Subject: Bench robot arm for picking small goods from bins

Hello,

We run mail-order packing halls with our own fitters, and we pay for every repair. Picking small goods by hand is our bottleneck. We need a six-axis bench robot arm with a two-finger air gripper, 200 a year, at about €12,000 each without the controller, which stands in its own cabinet.

The arm carries 2.5 kg at its flange, gripper included, with the load's centre up to 50 mm ahead of the flange and 50 mm off its axis. The gripper picks goods of up to 0.2 kg and 35 mm thickness. It must reach straight down to the floor of a 90 mm deep bin, 450 mm out from the arm's upright axis. The waist turns at 270 degrees a second. We want 400 picks an hour over two shifts, repeating within 0.1 mm.

One fitter should be able to lift it, so 18 kg at most. The base, with its sockets, gets 190 x 190 mm of bench. The benches are drilled for four M8 screws on a 120 mm square, and for two 6 mm pins 136 mm apart, 52 mm from the centre on the bins' side. The tool face is ISO 9409-1-31.5-4-M5, because we have other tools. Air comes at 3.9 to 4.9 bar in 4 mm tube. The supply is 200 V, and the arm may take 600 W.

The halls are full of cardboard dust, which must stay out of the joints. If the power fails, no axis may drop, and the arm must still know its position after a year switched off. Yearly service has to be possible with the arm bolted down.

We understand that you cut sheet, mill, turn, grind, bend and weld yourselves, and buy in forgings, extrusions, castings of every kind, mouldings, printed parts, springs, heat treatment and plating.

Please send us a proposal.

Regards,
Head of Maintenance

## Design

**What the load asks of each joint**

The worst static case is the arm stretched out level with 2.5 kg, its centre 50 mm ahead of the flange and 50 mm off its axis, so √(0.10² + 0.05²) = 0.112 m from the wrist. With a 250 mm upper arm, a 50 mm elbow offset and 272 mm from elbow to wrist, the wrist gets 525 mm from the shoulder at the elbow's 19° limit. With fingertips on a bin's floor the wrist is about 100 mm below the shoulder, so the straight-down reach is √(525² − 101²) = 515 mm.

Using estimated link masses, the shoulder carries 9.81 × (5.1×0.125 + 1.9×0.25 + 1.7×0.42 + 0.4×0.52 + 2.5×0.637) = 36 N m. The elbow carries about 13 N m. J4 (forearm roll) and J5 (wrist bend) each see 2.5 × 9.81 × √(0.10² + 0.05²) = 2.7 N m, and J6 (tool roll) 1.2 N m.

**Where the motors go**

| Choice | Taken | Weighed against | Why that loses |
|---|---|---|---|
| Shoulder drive | Servo beside the joint, with belt | Servo on the joint's axis | Behind the reducer, a 101 mm motor ends 170 mm from the arm's mid-plane; the cover's crown is at 84 mm |
| Forearm roll | Hollow frameless motor | Housed servo in line | Even a 75 mm long one ends 3 mm outside the elbow's rear face, and it closes the axis that the wrist's cables need |
| Upper arm | Two cheeks | One cheek | Up to 78 N m from the waist's peak torque would tilt one output bearing |
| Shells | Sand castings | Milling from solid | The pedestal alone needs a 150 x 150 x 172 mm block, 10.4 kg, for a base of about 4 kg with its drive |

The J2 and J3 motors lie across the hollow web between the cheeks. Housed servos with belts are cheaper than frameless motors, so the price aim keeps frameless ones to J4 and J6, where the axis must stay open and no housed motor fits beside it.

**Torque, speed and the 600 W**

Joint torque is the lesser of the reducer's rating and motor torque × ratio × 0.65.

| Axis | Motor, N m | Ratio | Through the gears, N m | Reducer, N m | Static need, N m |
|---|---|---|---|---|---|
| J1 | 0.32 | 125 | 26 | 40 | none |
| J2 | 0.64 | 125 | 52 | 40 | 36 |
| J3 | 0.32 | 125 | 26 | 24 | 13 |
| J4 | 0.25 | 80 | 13 | 7.8 | 2.7 |
| J5 | 0.095 | 100 | 6.2 | 5.4 | 2.7 |
| J6 | 0.032 | 100 | 2.1 | 2.4 | 1.2 |

At 6000 rpm the waist turns at 36,000 / 125 = 288°/s. Stretched and loaded it holds about 23 J at 270°/s, which is 2.1 kg m². The 78 N m peak brings that up to speed in 0.13 s, so a 90° swing takes about half a second of the 9 s that each pick may last.

The four housed motors add up to 430 W of output. That leaves 170 W for J4, J6, the brakes and all losses, and is why only the shoulder gets 200 W.

Every motor has a spring-applied brake. The shoulder's holds 1.27 × 125 = 159 N m against 36; the elbow's, the tightest, 0.32 × 125 = 40 N m against 13.

**Joints that repeat and keep dust out**

Strain wave reducers with crossed roller output bearings give the low backlash that 0.1 mm calls for. At J2 and J3 the reducer alone locates the joint: a 40 x 52 x 7 ball bearing sits opposite, in a housing that floats 0.4 mm and is tightened last, so casting errors don't strain the joint. Over about 76 mm between bearings, 78 N m loads it with 1.0 kN; it is rated 3.4 kN. Lip seals close J4 and the reducers' side of J2 and J3. J1, J5 and J6 rely on output seals that are ordered with their units. The ball bearings opposite the J2, J3 and J5 reducers have no lip seal, and open ones would let the dust in, so they are bought with a rubbing seal on each side, at the cost of a little drag.

**Stopping a runaway waist**

J1 turns ±160°. A dog under the waist plate passes over two rubber arcs and meets a steel shoe between them at ±162°. The estimate is 3.2 kN at most over 18 mm of give, for the 23 J alone. A motor still driving at 78 N m would add 78 × 0.40 = 31 J over the 23° of give, so arcs, shoe and lugs must be worked out again for that. J2 and J3 land on urethane pads; J4's pin meets urethane plugs, and J5's pin wears a urethane sleeve.

**A gripper for 0.2 kg**

A 20 mm piston drives two crossed levers shut, and a spring opens them. Open, the pads stand 43 mm apart. Near open at 3.9 bar, (122 − 17 − 6)/2 = 50 N on each lever becomes about 11 N at the pad. With friction of 0.5, two pads hold 11 N against a weight of 2 N.

**Pieces and how they are made**

| Pieces | Material | Process | What it asks of the shape |
|---|---|---|---|
| Pedestal, turret, upper arm, right cheek, elbow, forearm | A356 | Sand cast, milled | 1.1° draft, walls of about 4 to 5 mm |
| Two upper-arm covers | ABS | Injection moulded | 2.2 mm wall, drafted pillars |
| Small covers, hose holder and guide, stop guard, collar, drawer | PA12 | Printed from powder | No draft |
| Waist plate, J1 to J3 reducer pulleys, J4 motor housing, tube bush, tool mount, gripper body | 6061 | Turned, drilled or milled | Critical seats in one chucking |
| Journals, bearing housings | 7075 | Turned, drilled | Thin sleeves round the harness |
| Rotor shafts, tool flange, piston | 303 | Turned; bearing seats of shafts ground | |
| Wrist body, fingers, J5 stop | 6061 | Milled | |
| Gripper arms | 16MnCr5 | Milled, case-hardened | Honed pivot |
| J1 stop shoe | C45 | Milled | |
| Motor, clamp and closing plates, eccentrics | DC01 | Laser cut, zinc plated | Flat |
| Cable tubes, air pipe | 304 | Sawn tube | |
| Tube steady; rotary union | Acetal; brass | Turned | |
| Finger pads, J1 buffers | NBR | Cut from sheet | Constant thickness |
| Return spring; battery board | Spring steel; FR4 | Coiled; etched | |

At 200 a year sand patterns are affordable, while six sets of die-casting tools are not. Only the two 347 mm arm covers get mould tools; the small covers are printed. Motors, reducers, brakes, encoders, belts, bearings, seals, valve and connectors are bought.

**Cables through five turning joints**

Five power looms, five encoder cables, an earth and an air tube rise through J1 in a 14 mm bundle. It leaves the shoulder through a hollow journal and runs up the right cheek, away from the belts. The bundle is gripped on both sides of each joint from J1 to J5 and twists along the axis between. The gripper's air passes the elbow and forearm in an outside 14 mm hose, then goes through the wrist to a rotary union.

**Assembly, and service on the bench**

1. Fit the J1 stop, reducer and waist plate, thread the first harness section and close its tie, then add the turret.
2. Fit the J1 motor and belt from below.
3. Build the upper arm with both reducers and motors and screw it to the turret. Add elbow, pulleys and belts, journals, right cheek and, last, the bearing housings.
4. Fit the J4 drive, forearm, wrist and J5 drive.
5. Finish the harness, then fit plates, covers, hose and gripper.

The J1 belt is set with a jack screw behind a rear hatch. The other belts lie under the left covers. An AA lithium cell slides out at the back of the foot in a drawer: 2600 mAh / 0.18 mA = 14,400 h, or 1.6 years without power.

**Check against the brief**

| Target | Verdict |
|---|---|
| 2.5 kg at the flange | Static torque met on estimated masses; the shoulder is tightest, 36 of 40 N m. Tilting load on the output bearings to be tested |
| Straight down at 450 mm | Met, 515 mm |
| 270°/s waist | Met, 288°/s available |
| 400 picks an hour; 0.1 mm | To be tested; two 8-hour shifts make 6,400 picks a day, for which reducer life and motor heat have to be worked out |
| Goods of 0.2 kg, 35 mm | Opening met, 43 mm; hold on real goods to be tested |
| 18 kg | Met on estimate, 15.3 kg; to be weighed |
| 190 x 190 mm base | Met, 150 x 167 mm with sockets |
| Bench holes, tool face, air tube | Met: M8 on a 120 mm square, 6 mm holes 136 mm apart and 52 mm out; four M5 on a 31.5 mm circle; 4 mm push-in inlet |
| 200 V, 600 W | Voltage met: the housed motors take 200 V, J4 and J6 48 V from the cabinet. Draw not shown: the waist's peak alone takes 78 × 4.71 / 0.65 = 565 W at its motor's shaft, with the motor's own losses on top, so the controller must cap what all axes draw together; to be tested |
| No axis drops if the power fails | Met by brake ratings; a broken or slackened belt would still free J2, J3 or J5, so the service manual must tell fitters to prop the arm before they slacken one of these belts or reach beneath it |
| Position kept for a year | Met, 1.6 years |
| Dust | To be tested; the ball bearings at J2, J3 and J5, with only their own seals, are the weak spots |
| Yearly service bolted down | Met for setting the belts and changing the cell; renewing the J1 belt in place to be tested |
| €12,000 at 200 a year | Not costed until suppliers' prices are in; castings, belts with housed servos and few mould tools serve it |

Trade-offs, and what stays open:
- The far corners of a bin centred 424 mm out can lie at 590 mm, beyond straight-down reach. Can your bins stand nearer?
- The shoulder leans back only 75°, because the bowed cheeks would meet the collar.
- After a full-speed run-in the waist may swing as far as ±185°, and further if its motor still drives, which the guarding must allow for.
- Replacing the J1 motor means unbolting the arm. Renewing the harness in J1 means taking off the right cheek and the J2 journal.
- Several reducers are made to order, so their ratings and seals need the supplier's word.
- The harness's twisting life and the stops are untried; both need tests before release.

design.py (build123d, millimetres) builds the pieces and their assembly, and ends with product, the parts list, where each made piece names the folder of its shop programs. Its other words: bodies: what moves as one, the first standing still; joins: how the copies of a body hold; joints: a tree, each at 0 in the pose drawn; stops: copies that meet at the end of a range; loops: pins that close a linkage; couples: gears, screws, belts and cables; springs: their two ends; cables: drawn only; order: each copy with the way it comes from, and how far; show: about six seconds of the product at work; stands: false if it is held, hung or bolted down; mounted: what a wall, door or bench holds; along: threaded on before the wire is fixed; prop: only held or worked on; yearly: how many are made in a year; spec: the ratings, loads, sizes and flows of such a product; drives: what moves each axis; tools: tool points with their payload; tolerances: datums, sizes and fits that matter, by piece. Part 1 of 5:

FILE: design.py
"""Six-axis bin-picking arm with a two-finger air gripper.

Each link is drawn in side view about its own joint: X along the link, Y toward its back, Z toward the robot's right.
Belts and reducers lie on the left side (-Z), support bearings and the harness on the right (+Z).
"""
import functools
import math
from typing import NamedTuple

from build123d import *


def polar(r, angle, about=(0, 0)):
    return about[0] + r * math.cos(math.radians(angle)), about[1] + r * math.sin(math.radians(angle))


def ring(pattern, start=None, about=(0, 0)):
    """The spots of (circle, number, ...); unless told otherwise they straddle the x axis."""
    circle, count = pattern[:2]
    return [polar(circle / 2, (180 / count if start is None else start) + 360 * k / count, about) for k in range(count)]


# ---------------------------------------------------------------- axes and pose
SHOULDER_HEIGHT = 255
UPPER_ARM = 250  # J2 to J3
ELBOW_OFFSET = 50  # J3 to J4
SEAM = 52  # J3 to the forearm's seam, along J4
FOREARM = 220  # seam to J5
FLANGE = 50  # J5 to the flange's face
J1, J2, J3, J5, J6 = 20, 37, 103, 37, 34
J1_RANGE, J3_RANGE, J4_RANGE, J5_RANGE, J6_RANGE = (-160, 160), (19, 160), (-160, 160), (-120, 120), (-360, 360)
J2_RANGE = (-75, 120)
OVERTRAVEL = 2  # from a software limit to its buffer

# ---------------------------------------------------------------- outer shapes
DRAFT = math.tan(math.radians(1.1))
STOCK = 2  # on the machined faces of castings
SEAM_GAP, SEAM_EDGE = 0.8, 0.8
EDGE_BREAK, EDGE_RUN_OUT = 0.5, 3.5  # the chamfer on cut edges that a hand meets, and how far short of a wall it ends
FOOT, FOOT_H = 150, 33
PEDESTAL, PEDESTAL_CORNER, PEDESTAL_R, PEDESTAL_H = 131, 14, 60.5, 160
COLLAR_R, COLLAR_TOP, LEDGE_RISE, LEDGE_EDGE, BLEND = 59.5, 200, 4, 3, 3
BLOCK_R, BLOCK_EDGE_R, BLOCK_HALF = 58.5, 45, 36
CHEEK_IN, CHEEK_OUT, CHEEK_BEVEL = 45, 64, 3
SHOULDER_END_R, ELBOW_END_R, BACK_R, HOLLOW_R = 48, 49, 490, 200
CHEEK_DOME = [(0, 0), (2.5, 4.5), (8, 10), (16, 15), (27, 18.6), (39, 20)]  # inset, height
STOP_PAD, PAD_SCREWS, PAD_FLOOR = (60, 12, 5), [(-25, 0), (25, 0)], 2  # the urethane stops of J2 and J3
J2_PAD_ANGLES = (90 + J2_RANGE[0] - OVERTRAVEL, J2_RANGE[1] + OVERTRAVEL - 90)  # the web's two lower faces come to lie flat on the shoulder block's back and front
WEB_SEAT, WEB_END = BLOCK_R + STOP_PAD[2] - CHEEK_OUT * DRAFT, 193
WEB = [polar(68, J2_PAD_ANGLES[0] + 90, polar(WEB_SEAT, J2_PAD_ANGLES[0])), polar(WEB_SEAT / math.cos(math.radians(J2_PAD_ANGLES[1] - J2_PAD_ANGLES[0]) / 2), sum(J2_PAD_ANGLES) / 2),
       polar(46, J2_PAD_ANGLES[1] - 90, polar(WEB_SEAT, J2_PAD_ANGLES[1])), (110, -35), (171, -35), (WEB_END, -10), (WEB_END, 80)]
WEB_EDGES = (4, 6)  # the radii of its lower and upper front edges
CONE_FRONT_R, CONE_REAR_R, ELBOW_REAR, ELBOW_CAP = 39, 44, -50, 15
BARREL_R, BARREL_HALF, BARREL_BLEND = 44, 40, 4
FORE_HALF, NECK, FORE_REAR_R, NOSE_R = 30, 62, 36, 33
NECK_ROWS = [(22, 27.6, 27.2, 38.5, 36.5), (43, 32, 29.5, 37.5, 33.5)]  # x, corner y, corner z, crown of the top, crown of the side
FORE_DOME = [(0, 0, 0), (2.5, 5.5, 3.5), (7, 11.5, 8), (13, 16.5, 12.5), (20, 20, 15.7), (28, 21.5, 17.2)]  # inset, height at the neck, at the wrist
FORE_SAG = 0.35  # at the neck the crown lies below the axis, by this share of the inset
WINDOW_HALF, WINDOW_BACK, WINDOW_EDGE = 21.5, 151, 3
DRUM_HALF, DRUM_TAIL, DRUM_FACE = 20.5, 22, 25
WINDOW_CORNER, RUN_OUT = 2, 0.15  # the rounding stops just short of both cast faces
WINDOW_RUN = (WINDOW_BACK + WINDOW_CORNER, FOREARM - DRUM_TAIL - WINDOW_CORNER)
FLANGE_D, MOUNT_D, MOUNT_FLARE, MOUNT_END = 40, 47, 54.5, 66
GRIPPER_D, GRIPPER_END, STEM_D, STEM_END = 26, 80, 11, 93
BAR, BAR_TOP, BAR_END, BAR_DROOP = 10, 4.5, 53, 8  # the black arms: section, top and end from the pivot, angle
LEVER_BAR = [(19, BAR_TOP), (BAR_END, BAR_TOP), (BAR_END, BAR_TOP + BAR), (21, BAR_TOP + BAR)]
FINGER_T, FINGER_PAD_W = 6, 10  # the rubber pad is wider than its finger
FINGER = [(38.5, 13), (47.5, 13), (47.5, 52), (39, 68), (36, 68.5), (34.5, 56), (38.5, 48)]  # from the arm's pivot
FINGER_PAD = [(32, 69), (31.9, 68), (32.8, 62.8), (30.6, 58), (30.5, 57), FINGER[5], FINGER[4]]  # its V holds round goods
HOSE_D = 14
BIN_L, BIN_W, BIN_H, BIN_CORNER, BIN_RIM, BIN_WALL = 298, 190, 90, 18, 7, 3
BIN_NOTCH, BIN_WINDOW, BIN_WINDOW_X = (54, 14), (41, 55), 86
BINS = [(124, -350, 0), (-239, -350, 0), (374, 33, 90)]

# ---------------------------------------------------------------- planes and feature records
WAIST = Plane((0, -SHOULDER_HEIGHT, 0), (1, 0, 0), (0, 1, 0))  # J1 in the turret, heights from the table
ROLL = Plane((0, ELBOW_OFFSET, 0), (0, -1, 0), (1, 0, 0))  # J4 in the elbow housing
ALONG = Plane((0, 0, 0), (0, -1, 0), (1, 0, 0))  # J4 in the forearm, J6 in the wrist
ACROSS = Plane.ZX  # spots are (z, x), heights are y
PITCH = {2: 0.4, 2.5: 0.45, 3: 0.5, 4: 0.7, 5: 0.8, 8: 1.25, 12: 1.5}
CLEAR = {2: 2.4, 2.5: 2.9, 3: 3.4, 4: 4.5, 5: 5.5}
LEAD_IN = 0.5
SLIP, BOND, PRESS, SQUEEZE = 0.03, 0.05, 0.02, 0.3  # on the diameter: two plays, and what metal and rubber are tight by
DATUM, NOTCH_L = 4, 6  # the gauge pin that finds an axis's zero again, in a notch across the seam or a hole through both links


class Holes(NamedTuple):
    """A pattern of holes from the height mouth to the height end. kind: drill, flat (a counterbore), ream or tap."""
    spots: list
    d: float
    mouth: float
    end: float
    kind: str = "drill"
    plane: Plane = Plane.XY


class Bore(NamedTuple):
    """A stepped bore: (diameter, height of its floor) from the mouth inward, each step with a lead-in."""
    mouth: float
    steps: list
    plane: Plane = Plane.XY
    at: tuple = (0, 0)


class Rim(NamedTuple):
    """The edge of a cut face at the height z, with the metal on the side way of it. It is broken as far as it lies within a sketch."""
    sketch: Face
    z: float
    way: int
    plane: Plane = Plane.XY
    within: Face = None
    hollow: bool = False


class Reducer(NamedTuple):
    """A strain wave unit with its output bearing. Its flange seats on z = 0 and the output looks up."""
    flange: tuple  # diameter, thickness
    fixing: tuple  # circle, number, thread
    body: float
    nose: float
    output: tuple  # diameter, thickness
    driving: tuple  # circle, number, thread
    cover: tuple  # diameter, end
    shaft: tuple  # diameter, end, bore
    driven: tuple = ()  # circle, number, thread
    posts: tuple = ()  # spots of the M3 threads in the input cover
    proud: float = 2.5  # the output, beyond the housing


class Servo(NamedTuple):
    """A housed AC servo with brake and encoder. Its face lies on z = 0 and the shaft looks up."""
    square: float
    length: float
    cap: tuple  # the encoder's diameter and length
    pilot: tuple  # diameter, height
    fixing: tuple  # circle, number, thread
    shaft: tuple  # diameter, length
    rotor: tuple  # diameter, length
    side_plug: bool = False


class Frameless(NamedTuple):
    """A frameless motor, and the ring brake and encoder that share its shaft."""
    stator: tuple  # diameter, air gap's diameter, stack, height of the end windings
    rotor: tuple  # bore, length
    shaft: tuple  # diameter, bore, height of its flat
    brake: tuple  # diameter, length
    encoder: tuple  # length, depth of the room for its ring, bore of its rear wall
    fixing: tuple  # circle, number, thread


# ---------------------------------------------------------------- drives
# The hollow units 20 and 14 have the stock gear sets, lengths (51.5, 52.5) and bores (21, 14); their flanges are ordered 5 and 4 smaller, to enter these links.
# Units 17 and 8 come in short housings with the output bearing round the gear set, made to order, as do the slim lip seals and the ring brakes and encoders
# The flat unit is ordered round the stock short-cup gear set 14 (50 across, 11 long), whose circular spline is its barrel. With 7 of output flange and 2 of cover it is 20 long;
# its pilot is a 40 x 51 x 5 crossed roller ring
UNIT_20 = Reducer((90, 8), (84, 12, 3), 74, 34.5, (62, 16), (46, 8, 4), (66, -11), (31, -17, 21), (26, 6, 2.5), tuple(polar(28, angle) for angle in (70, 135, -135, -70)))
UNIT_17 = Reducer((80, 8), (74, 12, 3), 64, 20, (54, 13), (40, 8, 4), (58, -11), (31, -17, 19), (26, 6, 2.5))
UNIT_14 = Reducer((70, 7), (64, 8, 3), 54, 35.5, (45, 14), (34, 8, 3), (50, -11), (26, -17, 14), (20, 6, 2.5))
FLAT_UNIT = Reducer((61, 2), (56, 6, 2.5), 51, 10, (40, 10.5), (34, 8, 3), (50, -10), (6, -17.5, 0), proud=5.5)
UNIT_8 = Reducer((FLANGE_D, 9.5), (33.5, 6, 2.5), 0, 2.5, (22, 9), (14.5, 6, 2.5), (28, -20.5), (10, -20.5, 6))
PILOT = 2  # how far an output enters its link
SERVO_200 = Servo(60, 101, (52, 20), (50, 3), (70, 4, 4), (11, 30), (30, 34))
SERVO_100 = Servo(40, 92, (36, 18), (30, 2.5), (46, 4, 3), (8, 29), (21, 38))
J1_SERVO = SERVO_100._replace(side_plug=True)
SERVO_30 = Servo(40, 75, (34, 18), (30, 2), (46, 4, 3), (8, 13), (21, 14), True)
ROLL_MOTOR = Frameless((50, 35, 8, 4), (26, 12), (15, 12, 7), (48, 14), (11, 6, 14), (42, 3, 2.5))
TOOL_MOTOR = Frameless((25, 16, 4, 3.4), (11.6, 6), (6, 3.4, 2.5), (26, 11), (6, 5, 3), (20, 3, 2))
RING_WALL = 3  # of an encoder's ring
BELT_PITCH, BELT_CORD, BELT_BACK, GROOVE_D, GROOVE_DEPTH = 3, 0.38, 1.2, 2, 1.25  # HTD 3M
MOTOR_TEETH, REDUCER_TEETH, WRIST_TEETH = 32, 40, 24
BELTS = {"J1": 183, "J2": 336, "J3": 288, "J5": 300}
PULLEY_Z = (-23, -13)  # the toothed face, from the reducer's seat
PULLEY_RIM, PULLEY_WEB, FLAT = 0.8, 3, 0.5
WRIST_PULLEY_Z = (-17.5, -10.5)
KEYS = {6: (2, 6, 1.2, 1), 8: (2, 8, 1.2, 1), 11: (4, 10, 2.5, 1.8)}  # DIN 6885 A by shaft: width and height, length, depth in the shaft, depth in the hub
KEY_NAMES = {6: "Short key 2 mm", 8: "Key 2 mm", 11: "Key 4 mm"}
SEAL_SECTION, SEAL_W = 3, 4
SUPPORT_BEARING, WRIST_BEARING, ROLL_BEARING, TOOL_BEARING = (40, 52, 7), (45, 55, 6), (15, 24, 5), (6, 12, 4)
STOP_PIN, DOWEL = 5, 5
CABLE_BUSH, HARNESS_GUIDE = (2.8, 4), (18, 26, 8)  # bore, diameter, length
# A power loom is loose ETFE cores in a braided sleeve. An encoder cable is three twisted pairs under a copper screen and a jacket of its own.
LOOMS = {**{f"J{k} power": 3.8 for k in range(1, 6)}, **{f"J{k} encoder": 3 for k in range(1, 6)}, "J6 power": 2.2, "J6 encoder": 2.6, "earth": 2, "air": 2}
BUNDLE_D, ELBOW_BUNDLE_D, FORE_BUNDLE_D, WRIST_BUNDLE_D = 14, 10, 7, 5  # over J1 and J2, over J3, over J4, over J5
BUNDLE_BEND = 33
CLIP_W, CLIP_T, CLIP_EAR = 10, 1.5, 7  # the ear: from the bundle's side to its screw
CLIP_NAMES = {BUNDLE_D: "Loom clip", ELBOW_BUNDLE_D: "Elbow loom clip", FORE_BUNDLE_D: "Forearm loom clip", WRIST_BUNDLE_D: "Wrist loom clip"}
COUPLING_L, COUPLING_EAR = 20, (4, 2)  # the ear: from the side to its hole, thickness
PLUG, PLUG_TONGUE = (22, 14, 10), (2, 4.5)  # a motor's two plugs side by side; the tongue: inset, length
PLUGS = {"power": (12.5, -4.75), "encoder": (8.5, 6.75)}  # width, place


def pitch_r(teeth):
    return teeth * BELT_PITCH / (2 * math.pi)


def centres(belt, small=MOTOR_TEETH, large=REDUCER_TEETH):
    """The centre distance at which a stock belt is taut."""
    free = (BELTS[belt] - BELT_PITCH * (small + large) / 2) / 4
    return free + math.sqrt(free ** 2 - (pitch_r(large) - pitch_r(small)) ** 2 / 2)


def output_bore(unit, mouth, face, *through, plane=Plane.XY):
    """Seal seat, room and pilot for a reducer's output, and any hole in their floor."""
    way = math.copysign(1, face - mouth)
    return Bore(mouth, [(unit.body + 2 * SEAL_SECTION, mouth + way * (SEAL_W + LEAD_IN)), (unit.body + 1.5, face - way * PILOT), (unit.output[0], face), *through], plane)


def pad_seat(at, angle, shift=0):
    """The plane of a stop pad on a drafted wall of the web that looks along the angle."""
    x, y = polar(1, angle)
    along = Vector(-x * DRAFT, -y * DRAFT, 1)
    return Plane(Vector(at) + along * shift, along, (x, y, DRAFT))


def coupling_ears(widths, at):
    """A power coupling lies to +y of the spot and an encoder coupling to -y, each with its ear outward."""
    return [(at[0], at[1] + side * (width + COUPLING_EAR[0])) for side, width in zip((1, -1), widths)]


def clip_ear(d):
    return d / 2 + CLIP_EAR


def clip_rise(d):
    return d / 2 + CLIP_T


def on_j1_plate(x, y):
    """A spot of the pedestal, as it lies on the J1 motor plate."""
    return polar(math.hypot(x, y), math.degrees(math.atan2(y, x)) - J1_MOTOR_ANGLE)


# ---------------------------------------------------------------- pedestal and waist inside
WALL = 5
DECK, J1_SEAT, J1_PAD_D = 152, 150, 92
DECK_STEP_D, DECK_TOP = 109.6, 163  # the deck rises inside the collar, so that what runs into the seam runs out again
FOOT_ROOM, FOOT_ROOM_CORNER, FOOT_ROOM_H = 121, 43, 21
BOTTOM_PLATE, BOTTOM_CORNER, BOTTOM_SEAT, PLATE, SHEET = 139, 51.5, 5.5, 3, 2
PANEL_HALF, PANEL_TOP, PANEL_Y = 44, 98, 72
PANEL_Z, PANEL_OPENING = 66, (46, 64)
HATCH, HATCH_Z, HATCH_Y, HATCH_OPENING = (50, 76), 125, 67, (30, 54, 128)  # at the J1 belt: height, width; its opening: height, width, middle
SOCKET_D, POWER_SOCKET, SIGNAL_SOCKET, AIR_INLET = 25, (74, 0), (51, 0), (74, -25)
SIGNAL_BODY, SIGNAL_SCREWS, SIGNAL_FLANGE = (10.6, 41), [(0, -23.5), (0, 23.5)], (12.5, 53, 1)  # D-sub shell B
J1_MOTOR_ANGLE, J1_SPACER, J1_PLATE_T, TENSION = 225, 30, 3, 1.5
J1_PLATE_Z, CLIP_POST = UNIT_20.cover[1] - J1_SPACER - J1_PLATE_T, (-clip_ear(BUNDLE_D), 34)
J1_JACK, J1_JACK_SCREW = (-12, 48), (4, 16, 2)  # where a screw in the rear wall pushes the motor plate; its thread, length and key
J1_OUTPUT = J1_SEAT + UNIT_20.nose
WAIST_D, WAIST_SPIGOT_D, WAIST_BOSS_D = 110, 90, 28
WAIST_UNDER, WAIST_SCREW_SEAT, WAIST_TOP, WAIST_SPIGOT, WAIST_BOSS = 178, 182, 188, 191, 198
J1_TUBE = (20, 1, 76)  # diameter, wall, length
TUBE_END_BORE = 16  # of the bush at its foot and the collar on its head
COLLAR_SKIRT, COLLAR_FINGERS, COLLAR_WALL, TIE = 5, (2, 13.5), 2, (3.6, 1.1, 8)  # the fingers end clear of the turret's cored J2 hub; the tie round them: width, thickness, height
# The J1 stop: the dog passes over two rubber arcs and meets the tooth of a steel shoe between them, which drives one of them against a lug of the deck.
# A run-in at full speed, load and reach brings 18 J, 23 J with the rotors: the shoe gives 18 mm (23 degrees) with 3.2 kN at most, which is 25 MPa in the lug.
J1_STOP_ANGLE, J1_STOP_WAY, J1_STOP_PLAY = -75, (UNIT_20.body / 2, 53), 0.3  # the way: inner and outer radius
J1_LUG, J1_BUFFER_T = (79, 101), 12  # from the shoe's middle; each lug stands between two of the reducer's screws
SHOE_FOOT, SHOE_TOOTH, SHOE_H = 16, 10, 17.3  # half angles, height
J1_LUG_TOP = PEDESTAL_H + J1_BUFFER_T
TURRET_SCREW_R, TURRET_SCREW_ANGLES = 49.5, (0, 90, 135, 180, 225, 270)  # from the shoe's middle: the driver passes the rubber arcs
TURRET_SCREWS = [polar(TURRET_SCREW_R, J1_STOP_ANGLE + angle + 90 - J1) for angle in TURRET_SCREW_ANGLES]
WAIST_DOWEL = [polar(TURRET_SCREW_R, 40)]
J1_DOG_END, DECK_PLUG = J1_LUG_TOP + 1, (7.5, 8)
BOARD, BOARD_Y, BOARD_Z = (44, 70, 1.6), 35, 14
DRAWER_Z, DRAWER_SLOT, DOOR = 21, (24, 52, 4.2), (28, 72, 5)  # slot and door: height, width, corner
DRAWER_PLAY, DRAWER_FLOOR, DRAWER_END, DRAWER_STOP = 0.25, 11.2, -6, (10, -2)
DRAWER_KEEL, DRAWER_PULL = (8.4, (13.4, 24)), (3, 40, 6)  # diameter, place; thickness, length, reach
DRAWER_UNDER = DRAWER_Z - DRAWER_SLOT[0] / 2 + DRAWER_PLAY
BOARD_HOLES = [(x, y) for x in (-17.5, 17.5) for y in (-30.5, 30.5)]
BOARD_POSTS = [(x, BOARD_Y + y) for x, y in BOARD_HOLES]
BOARD_PLUGS = [(-9, 29.5), (5, 29.5)]
CELL_AT, CELL_HOLES = (4, 21), [(6, -2.75), (-6, -49.25)]  # the plus pin of the holder for an IEC 14500 (AA) cell, and its two fixing holes from there
EARTH_AT, EARTH_SEAT, LUG_T, LUG_TUBE, LUG_END = (54, -10), 14, 1.6, 4.2, 14
EARTH_WASHER = (4.1, 7, 1.2)
VALVE, VALVE_AT, VALVE_HOLES = (16, 40, 10), (-38, 22), [(-5, 10), (5, 10)]

FOOT_THREADS = Holes([(x, y) for x in (-60, 60) for y in (-60, 60)], 8, 0, 14, "tap")
FOOT_PINS = Holes([(-68, -52), (68, -52)], 6, 0, 8, "ream")
BOTTOM_THREADS = Holes(ring((144, 4)), 4, BOTTOM_SEAT, 13, "tap")
EARTH_HOLES = [Holes([EARTH_AT], 16, BOTTOM_SEAT, EARTH_SEAT, "flat"), Holes([EARTH_AT], 4, EARTH_SEAT, EARTH_SEAT + 8, "tap")]
DOOR_THREADS = Holes([(DRAWER_Z, x) for x in (-31, 31)], 3, PANEL_Y, PANEL_Y - 7, "tap", ACROSS)
PANEL_THREADS = Holes([(PANEL_Z + z, x) for z in (-24, 24) for x in (-37, 37)], 4, PANEL_Y, PANEL_Y - 8, "tap", ACROSS)
HATCH_THREADS = Holes([(HATCH_Z + z, x) for z in (-19, 19) for x in (-32.5, 32.5)], 3, HATCH_Y, HATCH_Y - 7, "tap", ACROSS)
J1_JACK_THREAD = Holes([(J1_SEAT + J1_PLATE_Z + J1_PLATE_T / 2, J1_JACK[0])], J1_JACK_SCREW[0], HATCH_Y, HATCH_Y - 13, "tap", ACROSS)
J1_BORE = Bore(DECK_TOP, [(UNIT_20.body, J1_SEAT - 3)])
J1_THREADS = Holes(ring(UNIT_20.fixing, J1_MOTOR_ANGLE + 15), 3, DECK_TOP, J1_SEAT - 1, "tap")
J1_ACCESS = Holes([polar(TURRET_SCREW_R, J1_STOP_ANGLE + angle) for angle in TURRET_SCREW_ANGLES], DECK_PLUG[0], J1_LUG_TOP, J1_SEAT - 1, "flat")
WAIST_BORE = Bore(J1_DOG_END, [(UNIT_20.body + 3, J1_OUTPUT - PILOT), (UNIT_20.output[0], J1_OUTPUT), (J1_TUBE[0] + BOND, WAIST_BOSS)])
WAIST_HOLES = [Holes(ring(UNIT_20.driving), 8, WAIST_SPIGOT, J1_OUTPUT + 6, "flat"), Holes(ring(UNIT_20.driving), CLEAR[4], J1_OUTPUT + 6, J1_OUTPUT - 1),
               Holes(TURRET_SCREWS, CLEAR[4], WAIST_TOP, WAIST_UNDER - 1), Holes(WAIST_DOWEL, DOWEL - PRESS, WAIST_TOP, WAIST_TOP - 6, "ream")]
WAIST_COUNTERBORES = Holes(TURRET_SCREWS, 8, WAIST_UNDER, WAIST_SCREW_SEAT, "flat")

# ---------------------------------------------------------------- shoulder, upper arm and elbow inside
TRAY, RIM, CHEEK_FLOOR, WEB_WALL, WEB_FLOOR, WEB_BOSS_D = 52, 3.5, 50, 4, 47, 12
CAST_RIM = RIM + 1.5
COVER_WALL, LIP, LIP_GAP, PILLAR_D = 2.2, (1.8, 3), 0.4, 9
J2_OUTPUT, J3_OUTPUT = UNIT_20.nose - TRAY, UNIT_17.nose - TRAY
HUB_WALL = 6  # under the heads of the output screws
TURRET_HUB_D, TURRET_HUB_ROOT = 84, 4  # the turret's J2 hub flares into the block's side, which keeps a full wall behind the seal's seat
JOURNAL_PILOT, JOURNAL_FLANGE, JOURNAL_SHOULDER, JOURNAL_BORE = (56, -4), (74, 4.4), (43, 7.5), 30  # diameter, height
JOURNAL_FIXING = (65, 6, 3)
JOURNAL_END = JOURNAL_SHOULDER[1] + SUPPORT_BEARING[2] + LEAD_IN
FLOAT = 0.3  # the reducer locates J5 along its axis, so the opposite bearing stands off its seat's shoulder
# The reducers alone fix the axes of J2 and J3. Each opposite bearing lies in a plain bore, 1 mm free either way, in a housing that floats 0.4 on the cheek;
# its screws are tightened last, after the joint has been swung through its range.
HOUSING_SLEEVE, HOUSING_FLANGE, HOUSING_FIXING, HOUSING_FLOAT = (57, CHEEK_IN + 1), (80, 56), (71, 4, 4), 0.4  # diameter, end
CHEEK_BOSS, CHEEK_BOSS_CAST = 53, 54.5
BOSS_D, J2_HUB, J3_BOSS = 79, -42, -43.5
ELBOW_AT = (UPPER_ARM, 0)
J2_BELT_ANGLE, J3_BELT_ANGLE = 14, 164.5
J2_MOTOR, J3_MOTOR = polar(centres("J2"), J2_BELT_ANGLE), polar(centres("J3"), J3_BELT_ANGLE, ELBOW_AT)
CAM_D, CAM_TAIL = 12, (13, 5)  # an eccentric beside each motor's clamp plate sets the belt and backs the plate up; its tail takes a spanner: reach, width
CAM_SPOTS = [(at[0] - side * (servo.square + CAM_D) / 2, at[1] - side * TENSION) for servo, at, side in ((SERVO_200, J2_MOTOR, 1), (SERVO_100, J3_MOTOR, -1))]
WEB_BOLTS, WEB_DOWELS = [(61, 53), (72, 16), (184, 53), (181, -11)], [(148, -8), (148, 57)]
RIGHT_COVER_SCREWS, LEFT_COVER_SCREWS = [(73, 44), (167, 51), (164, -4)], [WEB_BOLTS[0], WEB_BOLTS[2], WEB_BOLTS[3], WEB_DOWELS[0]]
HOSE_GLAND_X, HOSE_GLAND_SEAT, HOSE_RISE = 157, 62, 14
AIR_WAY = (HOSE_GLAND_X, 50)
CHEEK_CLIP, CHEEK_CLIP_SEAT = (50, 8), 59.5
ARM_COUPLING, ARM_COUPLING_W, ARM_COUPLING_H = (196.5, clip_ear(ELBOW_BUNDLE_D)), (21, 17), 19
J2_PAD_LEVER, WEB_CORNER_BOSS, BLOCK_THICK = 38, (87, -10), (49.5, -26)  # the block's wall is thicker outside and below these
RIB_TIP, RIB_HALF, J3_PAD_R = 45, 7, 51  # the rib on the web's upper end, from J3
J3_LUG_HALF, J3_LUG_REAR = 18, -55  # the lugs on the elbow's barrel that meet the rib's pads
PAD_SEATS = [*(pad_seat(polar(J2_PAD_LEVER, angle + turn, polar(BLOCK_R + STOP_PAD[2], angle)), angle + 180) for angle, turn in zip(J2_PAD_ANGLES, (90, -90))),
             *(pad_seat((UPPER_ARM - J3_PAD_R, side * RIB_HALF), side * 90, side * 3) for side in (-1, 1))]
PAD_THREADS = [Holes(PAD_SCREWS, 3, 0, -depth, "tap", seat) for seat, depth in zip(PAD_SEATS, (7, 7, 5, 5))]

TURRET_BORE = Bore(PEDESTAL_H + SEAM_GAP, [(WAIST_D + 1, WAIST_TOP), (WAIST_SPIGOT_D, WAIST_SPIGOT + 1)], WAIST)
TURRET_THREADS = Holes(TURRET_SCREWS, 4, WAIST_TOP, WAIST_TOP + 7.5, "tap", WAIST)
TURRET_DOWEL = Holes(WAIST_DOWEL, DOWEL + SLIP, WAIST_TOP, WAIST_TOP + 5, "ream", WAIST)
J2_BORE = output_bore(UNIT_20, -BLOCK_HALF, J2_OUTPUT)
J3_BORE = output_bore(UNIT_17, J3_BOSS, J3_OUTPUT)
J2_HOLES, J3_HOLES = ([Holes(ring(unit.driving), 8, face + HUB_WALL + 2, face + HUB_WALL, "flat"), Holes(ring(unit.driving), CLEAR[4], face, face + HUB_WALL + 2)]
                      for unit, face in ((UNIT_20, J2_OUTPUT), (UNIT_17, J3_OUTPUT)))
BOND_SEAT_D = 30  # bare metal for an earth lug, inside each hub
J2_EARTH, J3_EARTH = (Holes([(0, 0)], 4, face, face + HUB_WALL + 3, "tap") for face in (J2_OUTPUT, J3_OUTPUT))
J2_PROBED, J3_PROBED = (Holes([(0, -9), (0, 9)], DATUM, face, face + HUB_WALL + 2, "ream") for face in (J2_OUTPUT, J3_OUTPUT))  # reamed with the pilot; the journal's seat is bored from them
ELBOW_POST = Holes([(-8.5, 0)], 3, J3_OUTPUT, J3_OUTPUT + HUB_WALL + 3, "tap")
GUIDE_AT, GUIDE_FOOT, GUIDE_EYE = (-38, 94), (16, 47, 4), (HOSE_D + 2, 27)  # the hose's guide on the elbow's back; foot: length, width, thickness; eye: bore, diameter
GUIDE_THREADS = Holes([(z, GUIDE_AT[0]) for z in (-18.5, 18.5)], 4, GUIDE_AT[1], GUIDE_AT[1] - 8, "tap", ACROSS)
HOSE_COLLAR, HOSE_COLLAR_AT = (26, 10), (-98, 121, 5)  # diameter, length; x, y, heading: it lets 50 mm of hose through the guide, which J4 needs
DATUM_R = JOURNAL_FIXING[0] / 2  # the holes line up with the upper arm upright and the forearm square to it
J2_DATUM, J3_DATUM = (Holes([(0, side * DATUM_R)], DATUM, BARREL_HALF, BARREL_HALF - 4, "ream") for side in (-1, 1))
JOURNAL_SEAT = Bore(BARREL_HALF, [(JOURNAL_PILOT[0], 24)])
JOURNAL_THREADS = Holes(ring(JOURNAL_FIXING, 0), 3, BARREL_HALF, BARREL_HALF - 11, "tap")
JOURNAL_HOLES = [Holes(ring(JOURNAL_FIXING, 0), 6.5, JOURNAL_FLANGE[1], 2.4, "flat"), Holes(ring(JOURNAL_FIXING, 0), CLEAR[3], 2.4, -1),
                 Holes(ring(JOURNAL_FIXING), DATUM + 1, JOURNAL_FLANGE[1], -1)]
ARM_BORES = [Bore(-TRAY, [(UNIT_20.body, J2_HUB + 1)]), Bore(-TRAY, [(UNIT_17.body, 1 - CHEEK_IN)], at=ELBOW_AT)]
J2_FLANGE_ROOM = UNIT_20.flange[0] + 0.8
ARM_LEFT_HOLES = [Holes(ring(UNIT_20.fixing), 3, -TRAY, -CHEEK_IN, "tap"), Holes(ring(UNIT_17.fixing, about=ELBOW_AT), 3, -TRAY, 1 - CHEEK_IN, "tap"),
                  Holes(LEFT_COVER_SCREWS, 3, -TRAY, 7 - TRAY, "tap"), Holes(RIGHT_COVER_SCREWS, 7, -TRAY, 1 - CHEEK_IN), Holes(CAM_SPOTS, 3, -TRAY, 7 - TRAY, "tap")]
ARM_RIGHT_HOLES = [Holes(WEB_BOLTS, 5, CHEEK_IN, CHEEK_IN - 13, "tap"), Holes(WEB_DOWELS, DOWEL - PRESS, CHEEK_IN, CHEEK_IN - 7, "ream")]
ARM_BACK_HOLES = [Holes([(0, HOSE_GLAND_X)], 22, HOSE_GLAND_SEAT + 4, HOSE_GLAND_SEAT, "flat", ACROSS), Holes([(0, HOSE_GLAND_X)], 12, HOSE_GLAND_SEAT, HOSE_GLAND_SEAT - 9, "tap", ACROSS)]
CHEEK_BORES = [Bore(CHEEK_IN, [(JOURNAL_FLANGE[0] + 3, HOUSING_SLEEVE[1]), (HOUSING_SLEEVE[0] + 1, CHEEK_BOSS + 1)], at=at) for at in ((0, 0), ELBOW_AT)]
HOUSING_THREADS = Holes(ring(HOUSING_FIXING) + ring(HOUSING_FIXING, about=ELBOW_AT), HOUSING_FIXING[2], HOUSING_SLEEVE[1], CHEEK_BOSS + 1.5, "tap")
HOUSING_HOLES = [Holes(ring(HOUSING_FIXING), HOUSING_FIXING[2] + 2 * HOUSING_FLOAT, HOUSING_FLANGE[1], CHEEK_BOSS - 0.5), Holes(ring((2 * DATUM_R, 2), 0), DATUM + 1, HOUSING_FLANGE[1], CHEEK_BOSS - 0.5)]
CLIP_THREAD = Holes([(CHEEK_CLIP[0], CHEEK_CLIP[1] - clip_ear(BUNDLE_D))], 3, CHEEK_CLIP_SEAT, CHEEK_CLIP_SEAT - 7, "tap")
J3_CLIP_THREAD = Holes([(UPPER_ARM - DATUM_R, 0)], 3, HOUSING_SLEEVE[1], CHEEK_BOSS + 1, "tap")
ARM_COUPLING_THREADS = Holes(coupling_ears(ARM_COUPLING_W, ARM_COUPLING), 3, CHEEK_IN, TRAY - 1, "tap")
CHEEK_HOLES = [Holes(WEB_BOLTS, CLEAR[5], CHEEK_IN, TRAY), Holes(RIGHT_COVER_SCREWS, CLEAR[3], CHEEK_IN, TRAY), Holes([AIR_WAY], CABLE_BUSH[1], CHEEK_IN, TRAY),
               Holes(WEB_DOWELS, DOWEL + SLIP, CHEEK_IN, TRAY + 1, "ream"), Holes([(-DATUM_R, 0), (UPPER_ARM + DATUM_R, 0)], DATUM, CHEEK_IN, CHEEK_BOSS + 1, "ream"),
               HOUSING_THREADS, J3_CLIP_THREAD, ARM_COUPLING_THREADS]
CHEEK_SEAT = CHEEK_FLOOR - 0.5
CHEEK_SPOTS = Holes(WEB_BOLTS + RIGHT_COVER_SCREWS, 10, CHEEK_OUT, CHEEK_SEAT, "flat")

J4_SEAT = SEAM - 13
J4_ROOM = Bore(ELBOW_REAR, [(UNIT_14.flange[0] + 1, J4_SEAT)], ROLL)
J4_BORE = Bore(SEAM, [(UNIT_14.body, J4_SEAT - 1)], ROLL)
J4_THREADS = Holes(ring(UNIT_14.fixing), 3, SEAM, J4_SEAT - 1, "tap", ROLL)
CAP_THREADS = Holes(ring((79, 3), 90), 3, ELBOW_REAR, ELBOW_REAR + 7, "tap", ROLL)
J4_STOP_R, J4_STOP_ANGLE, J4_GROOVE, J4_BUFFER = 34, -90, (5.5, 6.5), (5, 5)  # the pin runs in a groove of the forearm (width, floor) with a urethane plug at each end
J4_STOP = Holes([polar(J4_STOP_R, J4_STOP_ANGLE)], STOP_PIN - PRESS, SEAM, SEAM - 10, "ream", ROLL)
J4_BUFFER_SWING = J4_RANGE[1] + OVERTRAVEL + 2 * math.degrees(math.asin((STOP_PIN + J4_BUFFER[0]) / 4 / J4_STOP_R))
CAN_D, CAN_FLANGE, CAN_SHOULDER, CAN_FLOOR, CAN_END = 56, -11, -27, -33, -40  # the J4 motor's housing, from the reducer's seat
CAN_HOLES = [Holes(ring(UNIT_14.fixing), CLEAR[3], -UNIT_14.flange[1], CAN_FLANGE - 1), Holes(ring(ROLL_MOTOR.fixing), 2.5, CAN_END, CAN_FLOOR + 1, "tap"),
             Holes([(CAN_FLOOR + 3, 0)], CABLE_BUSH[1], CAN_D / 2, CAN_D / 2 - 5, "drill", ACROSS)]
ROLL_HUB, ROLL_SPIGOT = -29.5, 3

# ---------------------------------------------------------------- forearm and wrist inside
J4_OUTPUT = J4_SEAT + UNIT_14.nose - SEAM
FORE_ROOM = [(J4_OUTPUT + WALL, 52, 48, 16), (NECK, 63, 50, 6), (130, 60, 50, 6), (138, 59, 2 * WINDOW_HALF - 1, 4), (WINDOW_BACK + 2, 59, 2 * WINDOW_HALF - 1, 4)]  # x, depth, width, corner
FORE_PAD_D, BUSH_D, TUBE_LIP = 42, 26, 9.3  # a lip covers each end of the J4 tube
J4_TUBE, J4_TUBE_FRONT = (11, 0.75, 107), J4_OUTPUT + HUB_WALL + 1
FORE_BORE = output_bore(UNIT_14, SEAM_GAP, J4_OUTPUT, (BUSH_D, J4_OUTPUT + HUB_WALL + 3), plane=ALONG)
FORE_HOLES = Holes(ring(UNIT_14.driving), CLEAR[3], J4_OUTPUT, J4_OUTPUT + HUB_WALL + 1, "drill", ALONG)
FORE_POST, FORE_POST_BOSS = Holes([(56, clip_ear(FORE_BUNDLE_D))], 3, -FORE_HALF, 9 - FORE_HALF, "tap"), (12, -24)  # the boss: diameter, height
WRIST_AT, J5_SEAT = (FOREARM, 0), 25.5
J5_MOTOR = FOREARM - centres("J5", WRIST_TEETH, WRIST_TEETH)
LEFT_OPENING, RIGHT_OPENING, OPENING_CORNER = (J5_MOTOR, 46, 42), (89, 80, 42), 5.5  # x, length, depth
J5_PLATE, J5_PLATE_SCREWS = (48, 59), [(x, y) for x in (-9, 9) for y in (-25, 25)]
J5_MOTOR_RELIEF = (29, 1)  # inside the right cover, over the motor's end: diameter of its floor, gap
TIE_SCREWS, TIE_SEAT = [(70, 25), (70, -25), (144, 22), (160, -22)], 32.5
HOSE_END, HOSE_LEDGE = (171, -9), 3.5  # the seat of the hose's end gland, and the wall between it and its nut
END_GLAND, GLAND_NUT = (18, 3, 12, 7.5), (15, 3)  # diameter, hexagon's height, height, stud; across the flats, thickness
AIR_PORT = (HOSE_END[0], HOSE_END[1] - 12)
J5_BORE = Bore(-FORE_HALF, [(FLAT_UNIT.flange[0] + 0.4, -J5_SEAT), (FLAT_UNIT.body, 1 - WINDOW_HALF)], at=WRIST_AT)
WRIST_JOURNAL_BORE, WRIST_JOURNAL_LIP, WRIST_JOURNAL_SEAT, WRIST_JOURNAL_FACE = 22, (48, 1), 24, DRUM_HALF - PILOT
WRIST_BEARING_Z = FORE_HALF - WRIST_JOURNAL_LIP[1] - WRIST_BEARING[2]
J5_SUPPORT = Bore(FORE_HALF, [(WRIST_BEARING[1] + SLIP / 2, WRIST_BEARING_Z - FLOAT), (WRIST_BEARING[1] - 3, WINDOW_HALF - 1)], at=WRIST_AT)
J5_STOP_R, J5_BUFFER_D, J5_BUFFER_L, J5_STOP_T, J5_STOP_X = 16.5, 10, 5, 6, -35  # a sleeved pin in the journal meets a block on the right tine
J5_STOP_DOWELS, J5_STOP_SEAT, J5_STOP_RELIEF = [(J5_STOP_X, -10), (J5_STOP_X, 10)], 3.5, 0.5
J5_STOP_HOLES = [Holes([(J5_STOP_X, 0)], 8, J5_STOP_T, J5_STOP_SEAT, "flat"), Holes([(J5_STOP_X, 0)], CLEAR[4], J5_STOP_SEAT, -0.5),
                 Holes(J5_STOP_DOWELS, DOWEL + SLIP, J5_STOP_T, -0.5, "ream"), Holes([(-J5_STOP_R, 0)], DATUM, J5_STOP_T, -0.5, "ream")]
GUARD_D, GUARD_W, GUARD_H, GUARD_WALL, GUARD_FOOT, GUARD_THROAT = 47, 35, 7.4, 1.2, -48, (17.6, 20.4, -3)  # the cap over that stop; its throat: bore, diameter, end
GUARD_THREADS = Holes([(FOREARM + GUARD_FOOT, side * clip_ear(WRIST_BUNDLE_D)) for side in (-1, 1)], 3, FORE_HALF, FORE_HALF - 6.4, "tap")
J6_COUPLING, J6_COUPLING_W, J6_COUPLING_H = (153, 0), (9, 9), 14
J6_COUPLING_THREADS = Holes(coupling_ears(J6_COUPLING_W, J6_COUPLING), 3, FORE_HALF, FORE_HALF - 5, "tap")
FORE_LEFT_HOLES = [Holes(ring(FLAT_UNIT.fixing, about=WRIST_AT), 2.5, -J5_SEAT, 1 - WINDOW_HALF, "tap"),
                   Holes([(J5_MOTOR + x, y) for x, y in J5_PLATE_SCREWS], 3, -FORE_HALF, 6.5 - FORE_HALF, "tap"), Holes(TIE_SCREWS, CLEAR[3], -FORE_HALF, 11 - FORE_HALF)]
FORE_RIGHT_HOLES = [Holes(TIE_SCREWS, CLEAR[3], FORE_HALF, FORE_HALF - 11), Holes([AIR_PORT], CABLE_BUSH[1], FORE_HALF, FORE_HALF - 10), J6_COUPLING_THREADS, GUARD_THREADS,
                    Holes([(FOREARM + J5_STOP_X, 0)], 4, FORE_HALF, FORE_HALF - 5.6, "tap"), Holes([(FOREARM + x, y) for x, y in J5_STOP_DOWELS], DOWEL - PRESS, FORE_HALF, FORE_HALF - 5, "ream")]
CORE_REAR, CORE_HALF, CORE_GROOVE = -14, 21, (6, 10, 14.5)  # the wrist body; its cable groove: front end, width, floor
GROOVE_GROMMET = (5, 0.7)  # grips the leads in that groove: length, wall
PIGTAIL_BLOCK, PIGTAIL_GAP = 6.5, 0.5  # the J6 encoder's leads are moulded into a block, which stands clear of the journal
J5_OUTPUT = J5_SEAT - FLAT_UNIT.nose
J6_SEAT, J6_SHOULDER, J6_FLOOR, J6_BRAKE = DRUM_FACE + UNIT_8.flange[1], 5, 0.5, -5
J6_UNIT_TURN = 30
WRIST_SCREWS = [spot for spot in ring(FLAT_UNIT.driving) if abs(spot[1]) > abs(spot[0])]
J6_BORE = Bore(DRUM_FACE, [(UNIT_8.cover[0], 13.5), (TOOL_MOTOR.stator[0] + BOND, J6_SHOULDER), (23.4, J6_FLOOR), (TOOL_BEARING[1] + SLIP, J6_FLOOR - TOOL_BEARING[2]), (10.4, J6_BRAKE - 0.5)], ALONG)
J6_BRAKE_ROOM = Bore(CORE_REAR, [(TOOL_MOTOR.brake[0] + 0.2, J6_BRAKE)], ALONG)
WRIST_PILOTS = [Bore(-DRUM_HALF, [(FLAT_UNIT.output[0], -J5_OUTPUT)]), Bore(DRUM_HALF, [(FLAT_UNIT.output[0], WRIST_JOURNAL_FACE)])]
J6_THREADS = Holes(ring(UNIT_8.fixing, 0), 2.5, DRUM_FACE, DRUM_FACE - 6, "tap", ALONG)
J6_BRAKE_THREADS = Holes(ring(TOOL_MOTOR.fixing), 2, J6_BRAKE, J6_FLOOR + 1, "tap", ALONG)
WRIST_HOLES = [Holes(WRIST_SCREWS, CLEAR[3], -J5_OUTPUT, 1), Holes(WRIST_SCREWS, CLEAR[3], WRIST_JOURNAL_FACE, -1)]
J6_LEAD_HOLE = Holes([(2, 0)], CABLE_BUSH[1], CORE_GROOVE[2], 11)
WRIST_COVER_THREADS = Holes([(-12, 16), (12, 16)], 2.5, -CORE_HALF, 5 - CORE_HALF, "tap", ACROSS)
WRIST_JOURNAL_HOLES = [Holes(WRIST_SCREWS, 6, FORE_HALF, WRIST_JOURNAL_SEAT, "flat"), Holes(WRIST_SCREWS, CLEAR[3], WRIST_JOURNAL_SEAT, WRIST_JOURNAL_FACE - 1),
                       Holes([(-J5_STOP_R, 0)], DATUM, FORE_HALF, FORE_HALF - 4, "ream")]
J5_STOP_PIN = Holes([(J5_STOP_R, 0)], STOP_PIN - PRESS, FORE_HALF, FORE_HALF - 7, "ream")

# ---------------------------------------------------------------- flange (ISO 9409-1-31.5-4-M5) and gripper inside
J6_OUTPUT = J6_SEAT + UNIT_8.nose
FLANGE_FIXING, FLANGE_RECESS, FLANGE_SCREW_SEAT = (31.5, 4, 5), (20, 6), 41
RECESS_FLOOR = FLANGE - FLANGE_RECESS[1]
J6_TUBE = (2.5, 0.5, 70)  # the air pipe turns with the flange; its rear end runs in the rotary union
UNION_SEAT = J6_BRAKE - TOOL_MOTOR.brake[1] - TOOL_MOTOR.encoder[0]
UNION_FLANGE, UNION_HUB, UNION_GLAND, UNION_FLAT, UNION_TURN = (24, -3), (10, -8.6), (4.2, -1.3), 4.3, 192  # diameter, end
UNION_PORT = Holes([(-5.8, 0)], 3, UNION_FLAT, 0.5, "tap", ACROSS)
UNION_HOLES = [Holes(ring(TOOL_MOTOR.fixing, 60 - UNION_TURN), CLEAR[2], 0, UNION_FLANGE[1] - 0.5), Holes([(0, 0)], J6_TUBE[0] + 0.1, UNION_GLAND[1], -6.5)]
UNION_SEAL, FLANGE_SEAL, FLANGE_GLAND = (2.5, 1), (4, 1.5), (7.5, 1.2)  # O-rings: bore, cord; the room of the second: diameter, height
FLANGE_PIN = [(FLANGE_FIXING[0] / 2, 0)]
FLANGE_HOLES = [Holes(ring(FLANGE_FIXING), 5, FLANGE, FLANGE - 8, "tap"), Holes(FLANGE_PIN, 5, FLANGE, FLANGE - 7, "ream"),
                Holes(ring(UNIT_8.driving), 5, RECESS_FLOOR, FLANGE_SCREW_SEAT, "flat"), Holes(ring(UNIT_8.driving), CLEAR[2.5], FLANGE_SCREW_SEAT, J6_OUTPUT - 0.5),
                Holes([(0, 0)], J6_TUBE[0] + BOND, RECESS_FLOOR, J6_OUTPUT - 0.5, "ream")]
MOUNT_SPIGOT, MOUNT_FLOOR, MOUNT_SCREW_SEAT = RECESS_FLOOR + 0.2, 52, 54
CYLINDER_D, CYLINDER_FLANGE_D, CYLINDER_TOP, CYLINDER_FLOOR = 20, 44, 63.5, 72.6  # the bore begins in the tool mount
CYLINDER_SCREWS, CYLINDER_PIN, CLOCKING_PIN = ring((35, 2), 90), [(-17.5, 0)], 2.5

PIN_D, SLOT_PLAY = 3, 0.1  # hardened pins run greased in the case-hardened arms: 109 N on a slot's flank is 950 MPa
MOUNT_HOLES = [Holes(ring(FLANGE_FIXING), 9, MOUNT_END, MOUNT_SCREW_SEAT, "flat"), Holes(ring(FLANGE_FIXING), CLEAR[5], MOUNT_SCREW_SEAT, FLANGE - 1),
               Holes(CYLINDER_SCREWS, 3, CYLINDER_TOP, CYLINDER_TOP - 6.5, "tap"), Holes(CYLINDER_PIN, CLOCKING_PIN - PRESS, CYLINDER_TOP, CYLINDER_TOP - 5.5, "ream")]
MOUNT_TOP_HOLES = [Holes(FLANGE_PIN, 5.05, FLANGE, FLANGE + 4, "ream"), Holes([(0, 0)], 2, MOUNT_SPIGOT, MOUNT_FLOOR + 1),
                   Holes([(0, 0)], FLANGE_GLAND[0], MOUNT_SPIGOT, RECESS_FLOOR + FLANGE_GLAND[1], "flat")]
CYLINDER_HOLES = [Holes(CYLINDER_SCREWS, CLEAR[3], CYLINDER_TOP, MOUNT_END + 0.5), Holes(CYLINDER_PIN, CLOCKING_PIN + SLIP, CYLINDER_TOP, MOUNT_END + 0.5, "ream")]
PISTON_Z, PISTON_GROOVE, PISTON_BOSS_D, PISTON_SEAL = (55.4, 59.4), (17.4, 2), 8, (17, 1.5)
FORK_W, BODY_SLOT, STEM_SLOT, TONGUE_T = 6.2, 72.2, 70.5, 2.95
PIVOT, DRIVE_PIN, EYE_R = (9.2, 76.3), 86, 3.2
EYE_HALF = 0.05 + TONGUE_T
OPEN_ANGLE = 8
SPRING = dict(wire=1.1, outer=16, active_coils=3.5, free_length=29, fitted_length=round(CYLINDER_FLOOR - PISTON_Z[1], 1))  # 17 to 26 N; the greased seal drags with 6
PIVOT_HOLES = Holes([(PIVOT[1], x) for x in (-PIVOT[0], PIVOT[0])], PIN_D - PRESS, 11, -11, "ream", ACROSS)
STEM_HOLE = Holes([(DRIVE_PIN, 0)], PIN_D - PRESS, STEM_D / 2, -6, "ream", ACROSS)
FINGER_X = (FINGER[0][0] + FINGER[1][0]) / 2
LEVER_HOLES = [Holes([(0, FINGER_X)], 6, BAR_TOP, BAR_TOP + 3.5, "flat", ACROSS), Holes([(0, FINGER_X)], CLEAR[3], BAR_TOP + 3.5, FINGER[0][1] + 1, "drill", ACROSS)]
LEVER_PIVOT = Holes([(0, 0)], PIN_D + SLIP, FORK_W / 2, -FORK_W / 2 - 0.5, "ream")
FINGER_THREAD = Holes([(0, FINGER_X)], 3, FINGER[0][1], FINGER[0][1] + 6.5, "tap", ACROSS)
SLOT_ANGLE = math.degrees(math.atan2(DRIVE_PIN - PIVOT[1], PIVOT[0]))
SHUT_ANGLE = math.degrees(math.acos(PIVOT[0] / math.hypot(*FINGER_PAD[0])) - math.atan2(FINGER_PAD[0][1], FINGER_PAD[0][0])) - BAR_DROOP
STROKE = [PIVOT[0] * math.tan(math.radians(SLOT_ANGLE + a)) + PIVOT[1] - DRIVE_PIN for a in (-OPEN_ANGLE, SHUT_ANGLE)]


# ---------------------------------------------------------------- sketches and features
UP = (Align.CENTER, Align.CENTER, Align.MIN)
CUT = Mode.SUBTRACT


def toward(a, b, r):
    """The point r from a on the way to b."""
    return Vector(a) + (Vector(b) - Vector(a)).normalized() * r


def axis_of(plane, at=(0, 0)):
    return Axis(plane.from_local_coords((*at, 0)), plane.z_dir)


def half_section(profile, plane=Plane.XY, at=(0, 0)):
    """The sketch of (diameter, height) corners, to be revolved about the plane's normal."""
    return Face(Wire.make_polygon([plane.from_local_coords((at[0] + d / 2, at[1], z)) for d, z in profile]))


def outline(corners, radius=0):
    face = Face(Wire.make_polygon(corners))
    face = face if face.normal_at().Z > 0 else -face
    return face.fillet_2d(radius, face.vertices()) if radius else face


def oblong(length, width, radius=0, at=(0, 0)):
    return outline([(at[0] + a * length / 2, at[1] + b * width / 2) for a, b in ((-1, -1), (1, -1), (1, 1), (-1, 1))], radius)


def disc(d, at=(0, 0)):
    return Face(Wire.make_circle(d / 2, Plane((*at, 0))))


def sector(r0, r1, a0, a1, corner=0):
    """A piece of a ring between two angles, its outer corners rounded."""
    inner, outer = ([polar(r, angle) for angle in (a0, (a0 + a1) / 2, a1)] for r in (r0, r1))
    face = Face(Wire([Edge.make_line(inner[0], outer[0]), Edge.make_three_point_arc(*outer), Edge.make_line(outer[2], inner[2]), Edge.make_three_point_arc(*inner[::-1])]))
    return face.fillet_2d(corner, face.vertices().sort_by_distance((0, 0))[2:]) if corner else face


def hexagon(flats, start=None):
    return outline(ring((flats / math.cos(math.pi / 6), 6), start))


def pad(sketch, z0, z1, plane=Plane.XY, mode=Mode.ADD):
    """Extrudes a sketch between two heights over a plane."""
    return extrude(plane.offset(min(z0, z1)).location * sketch, abs(z1 - z0), plane.z_dir, mode=mode)


def bore_profile(bore):
    way, z, profile = math.copysign(1, bore.steps[0][1] - bore.mouth), bore.mouth, []
    for d, floor in bore.steps:
        profile += [(d + 2 * LEAD_IN, z), (d, z + way * LEAD_IN), (d, floor)]
        z = floor
    return profile


def bored(*bores):
    for bore in bores:
        revolve(half_section([(0, bore.mouth), *bore_profile(bore), (0, bore.steps[-1][1])], bore.plane, bore.at), axis_of(bore.plane, bore.at), mode=CUT)


def first_drill(holes):
    """The drill that goes first, and how much deeper than the tap or reamer it runs."""
    if holes.kind == "tap":
        return holes.d - PITCH[holes.d], 2 * PITCH[holes.d]
    return (round(holes.d - 0.22, 1), 1) if holes.kind == "ream" else (holes.d, 0)


def drilled(*patterns):
    for holes in patterns:
        way, (core, further) = math.copysign(1, holes.end - holes.mouth), first_drill(holes)
        point = 0 if holes.kind == "flat" else core / 2 * math.tan(math.radians(20))
        profile = [(0, holes.mouth), (holes.d, holes.mouth), (holes.d, holes.end), *([(core, holes.end), (core, holes.end + way * further)] if further else []), (0, holes.end + way * (further + point))]
        add([Solid.revolve(half_section(profile, holes.plane, at), 360, axis_of(holes.plane, at)) for at in holes.spots], mode=CUT)


def tension_slots(servo, at=(0, 0)):
    """Slots for a motor's pilot and screws, in which it slides to tension its belt."""
    with BuildSketch() as slots:
        with Locations(at):
            SlotCenterToCenter(2 * TENSION, servo.pilot[0] + 0.2)
        with Locations(ring(servo.fixing, about=at)):
            SlotCenterToCenter(2 * TENSION, CLEAR[servo.fixing[2]])
    return slots.sketch


def seam_edge(r, z, way, plane=Plane.XY):
    """Breaks the outer edge of a joint's face; the piece lies on the side way of it."""
    revolve(half_section([(2 * (r - SEAM_EDGE), z), (2 * (r + 1 + SEAM_EDGE), z), (2 * r + 1, z + way * (SEAM_EDGE + 0.5))], plane), axis_of(plane), mode=CUT)


def rim_slab(rim, sketch, wider, top, bottom):
    """A sketch, grown and drawn between two depths under the rim's face; all three count in chamfers."""
    face = Face(sketch.outer_wire().offset_2d(wider * EDGE_BREAK, Kind.INTERSECTION)) if wider else sketch
    return Solid.extrude(Pos(0, 0, rim.z + rim.way * top * EDGE_BREAK) * face, (0, 0, rim.way * (bottom - top) * EDGE_BREAK))


def broken(*rims):
    for rim in rims:
        block = rim_slab(rim, rim.sketch, *((2, -2, 2) if rim.hollow else (1, -1, 3)))
        cut = block.chamfer(3 * EDGE_BREAK, None, block.edges().group_by(Axis.Z)[0 if (rim.way > 0) != rim.hollow else -1])
        if not rim.hollow:
            cut = rim_slab(rim, rim.sketch, 2, -1, 1.5) - cut
        if rim.within:
            cut &= rim_slab(rim, rim.within, 0, -1, 3)
        add([rim.plane.location * solid for solid in cut.solids()], mode=CUT)


def datum_notch(r, angle, z, way, plane=Plane.XY):
    """A vee whose round root seats the gauge pin; its flanks leave no square edge."""
    root = polar(r - DATUM / math.sqrt(2), angle)
    notch = outline([root, *(polar(2 * DATUM, angle + turn, root) for turn in (-45, 45))])
    pad(notch.fillet_2d(DATUM / 2, notch.vertices().sort_by_distance(root)[:1]), z, z + way * NOTCH_L, plane, CUT)


# ---------------------------------------------------------------- outlines and domes
def bow_centre(r0, r1):
    x = (r0 ** 2 - r1 ** 2 + UPPER_ARM ** 2) / (2 * UPPER_ARM)
    return x, -math.sqrt(r0 ** 2 - x ** 2)


def cheek_outline(inset=0):
    """The bowed cheek: four tangent arcs."""
    back, hollow = bow_centre(BACK_R - SHOULDER_END_R, BACK_R - ELBOW_END_R), bow_centre(HOLLOW_R + SHOULDER_END_R, HOLLOW_R + ELBOW_END_R)
    marks = [(0, 0), (UPPER_ARM / 2, 0), ELBOW_AT]
    over, under = [toward(back, p, BACK_R - inset) for p in marks[::-1]], [toward(hollow, p, HOLLOW_R + inset) for p in marks]
    arcs = over, (over[2], (inset - SHOULDER_END_R, 0), under[0]), under, (under[2], (UPPER_ARM + ELBOW_END_R - inset, 0), over[0])
    return Face(Wire([Edge.make_three_point_arc(*arc) for arc in arcs]))


def lofted(rows, ruled=True):
    """A solid through (sketch, height) rows."""
    return Solid.make_loft([Pos(0, 0, z) * sketch.outer_wire() for sketch, z in rows], ruled)


def dome_rows(rows, wall):
    """The (inset, height) rows of a dome, moved inward by the wall."""
    inner = []
    for k, (inset, height) in enumerate(rows):
        (i0, h0), (i1, h1) = rows[max(k - 1, 0)], rows[min(k + 1, len(rows) - 1)]
        run = math.hypot(i1 - i0, h1 - h0)
        inner.append((inset + wall * (h1 - h0) / run, height - wall * (i1 - i0) / run))
    return inner


def cheek_dome(wall=0):
    return lofted([(cheek_outline(inset), CHEEK_OUT + height) for inset, height in dome_rows(CHEEK_DOME, wall)], False)


def fore_outline(rear=0, front=0, z0=0, z1=0):
    """The forearm's side: two round ends, inset by rear and front, at the heights z0 and z1."""
    ra, rb = FORE_REAR_R - rear, NOSE_R - front
    at = lambda x, y: (x, y - FORE_SAG * rear * (x <= NECK), z0 + (z1 - z0) * (x - NECK) / (FOREARM - NECK))
    return Wire([Edge.make_line(at(FOREARM, rb), at(NECK, ra)), Edge.make_three_point_arc(at(NECK, ra), at(NECK - ra, 0), at(NECK, -ra)),
                 Edge.make_line(at(NECK, -ra), at(FOREARM, -rb)), Edge.make_three_point_arc(at(FOREARM, -rb), at(FOREARM + rb, 0), at(FOREARM, rb))])


def fore_dome(wall=0):
    rear, front = (dome_rows([(row[0], row[k]) for row in FORE_DOME], wall) for k in (1, 2))
    return Solid.make_loft([fore_outline(a[0], b[0], FORE_HALF + a[1], FORE_HALF + b[1]) for a, b in zip(rear, front)])
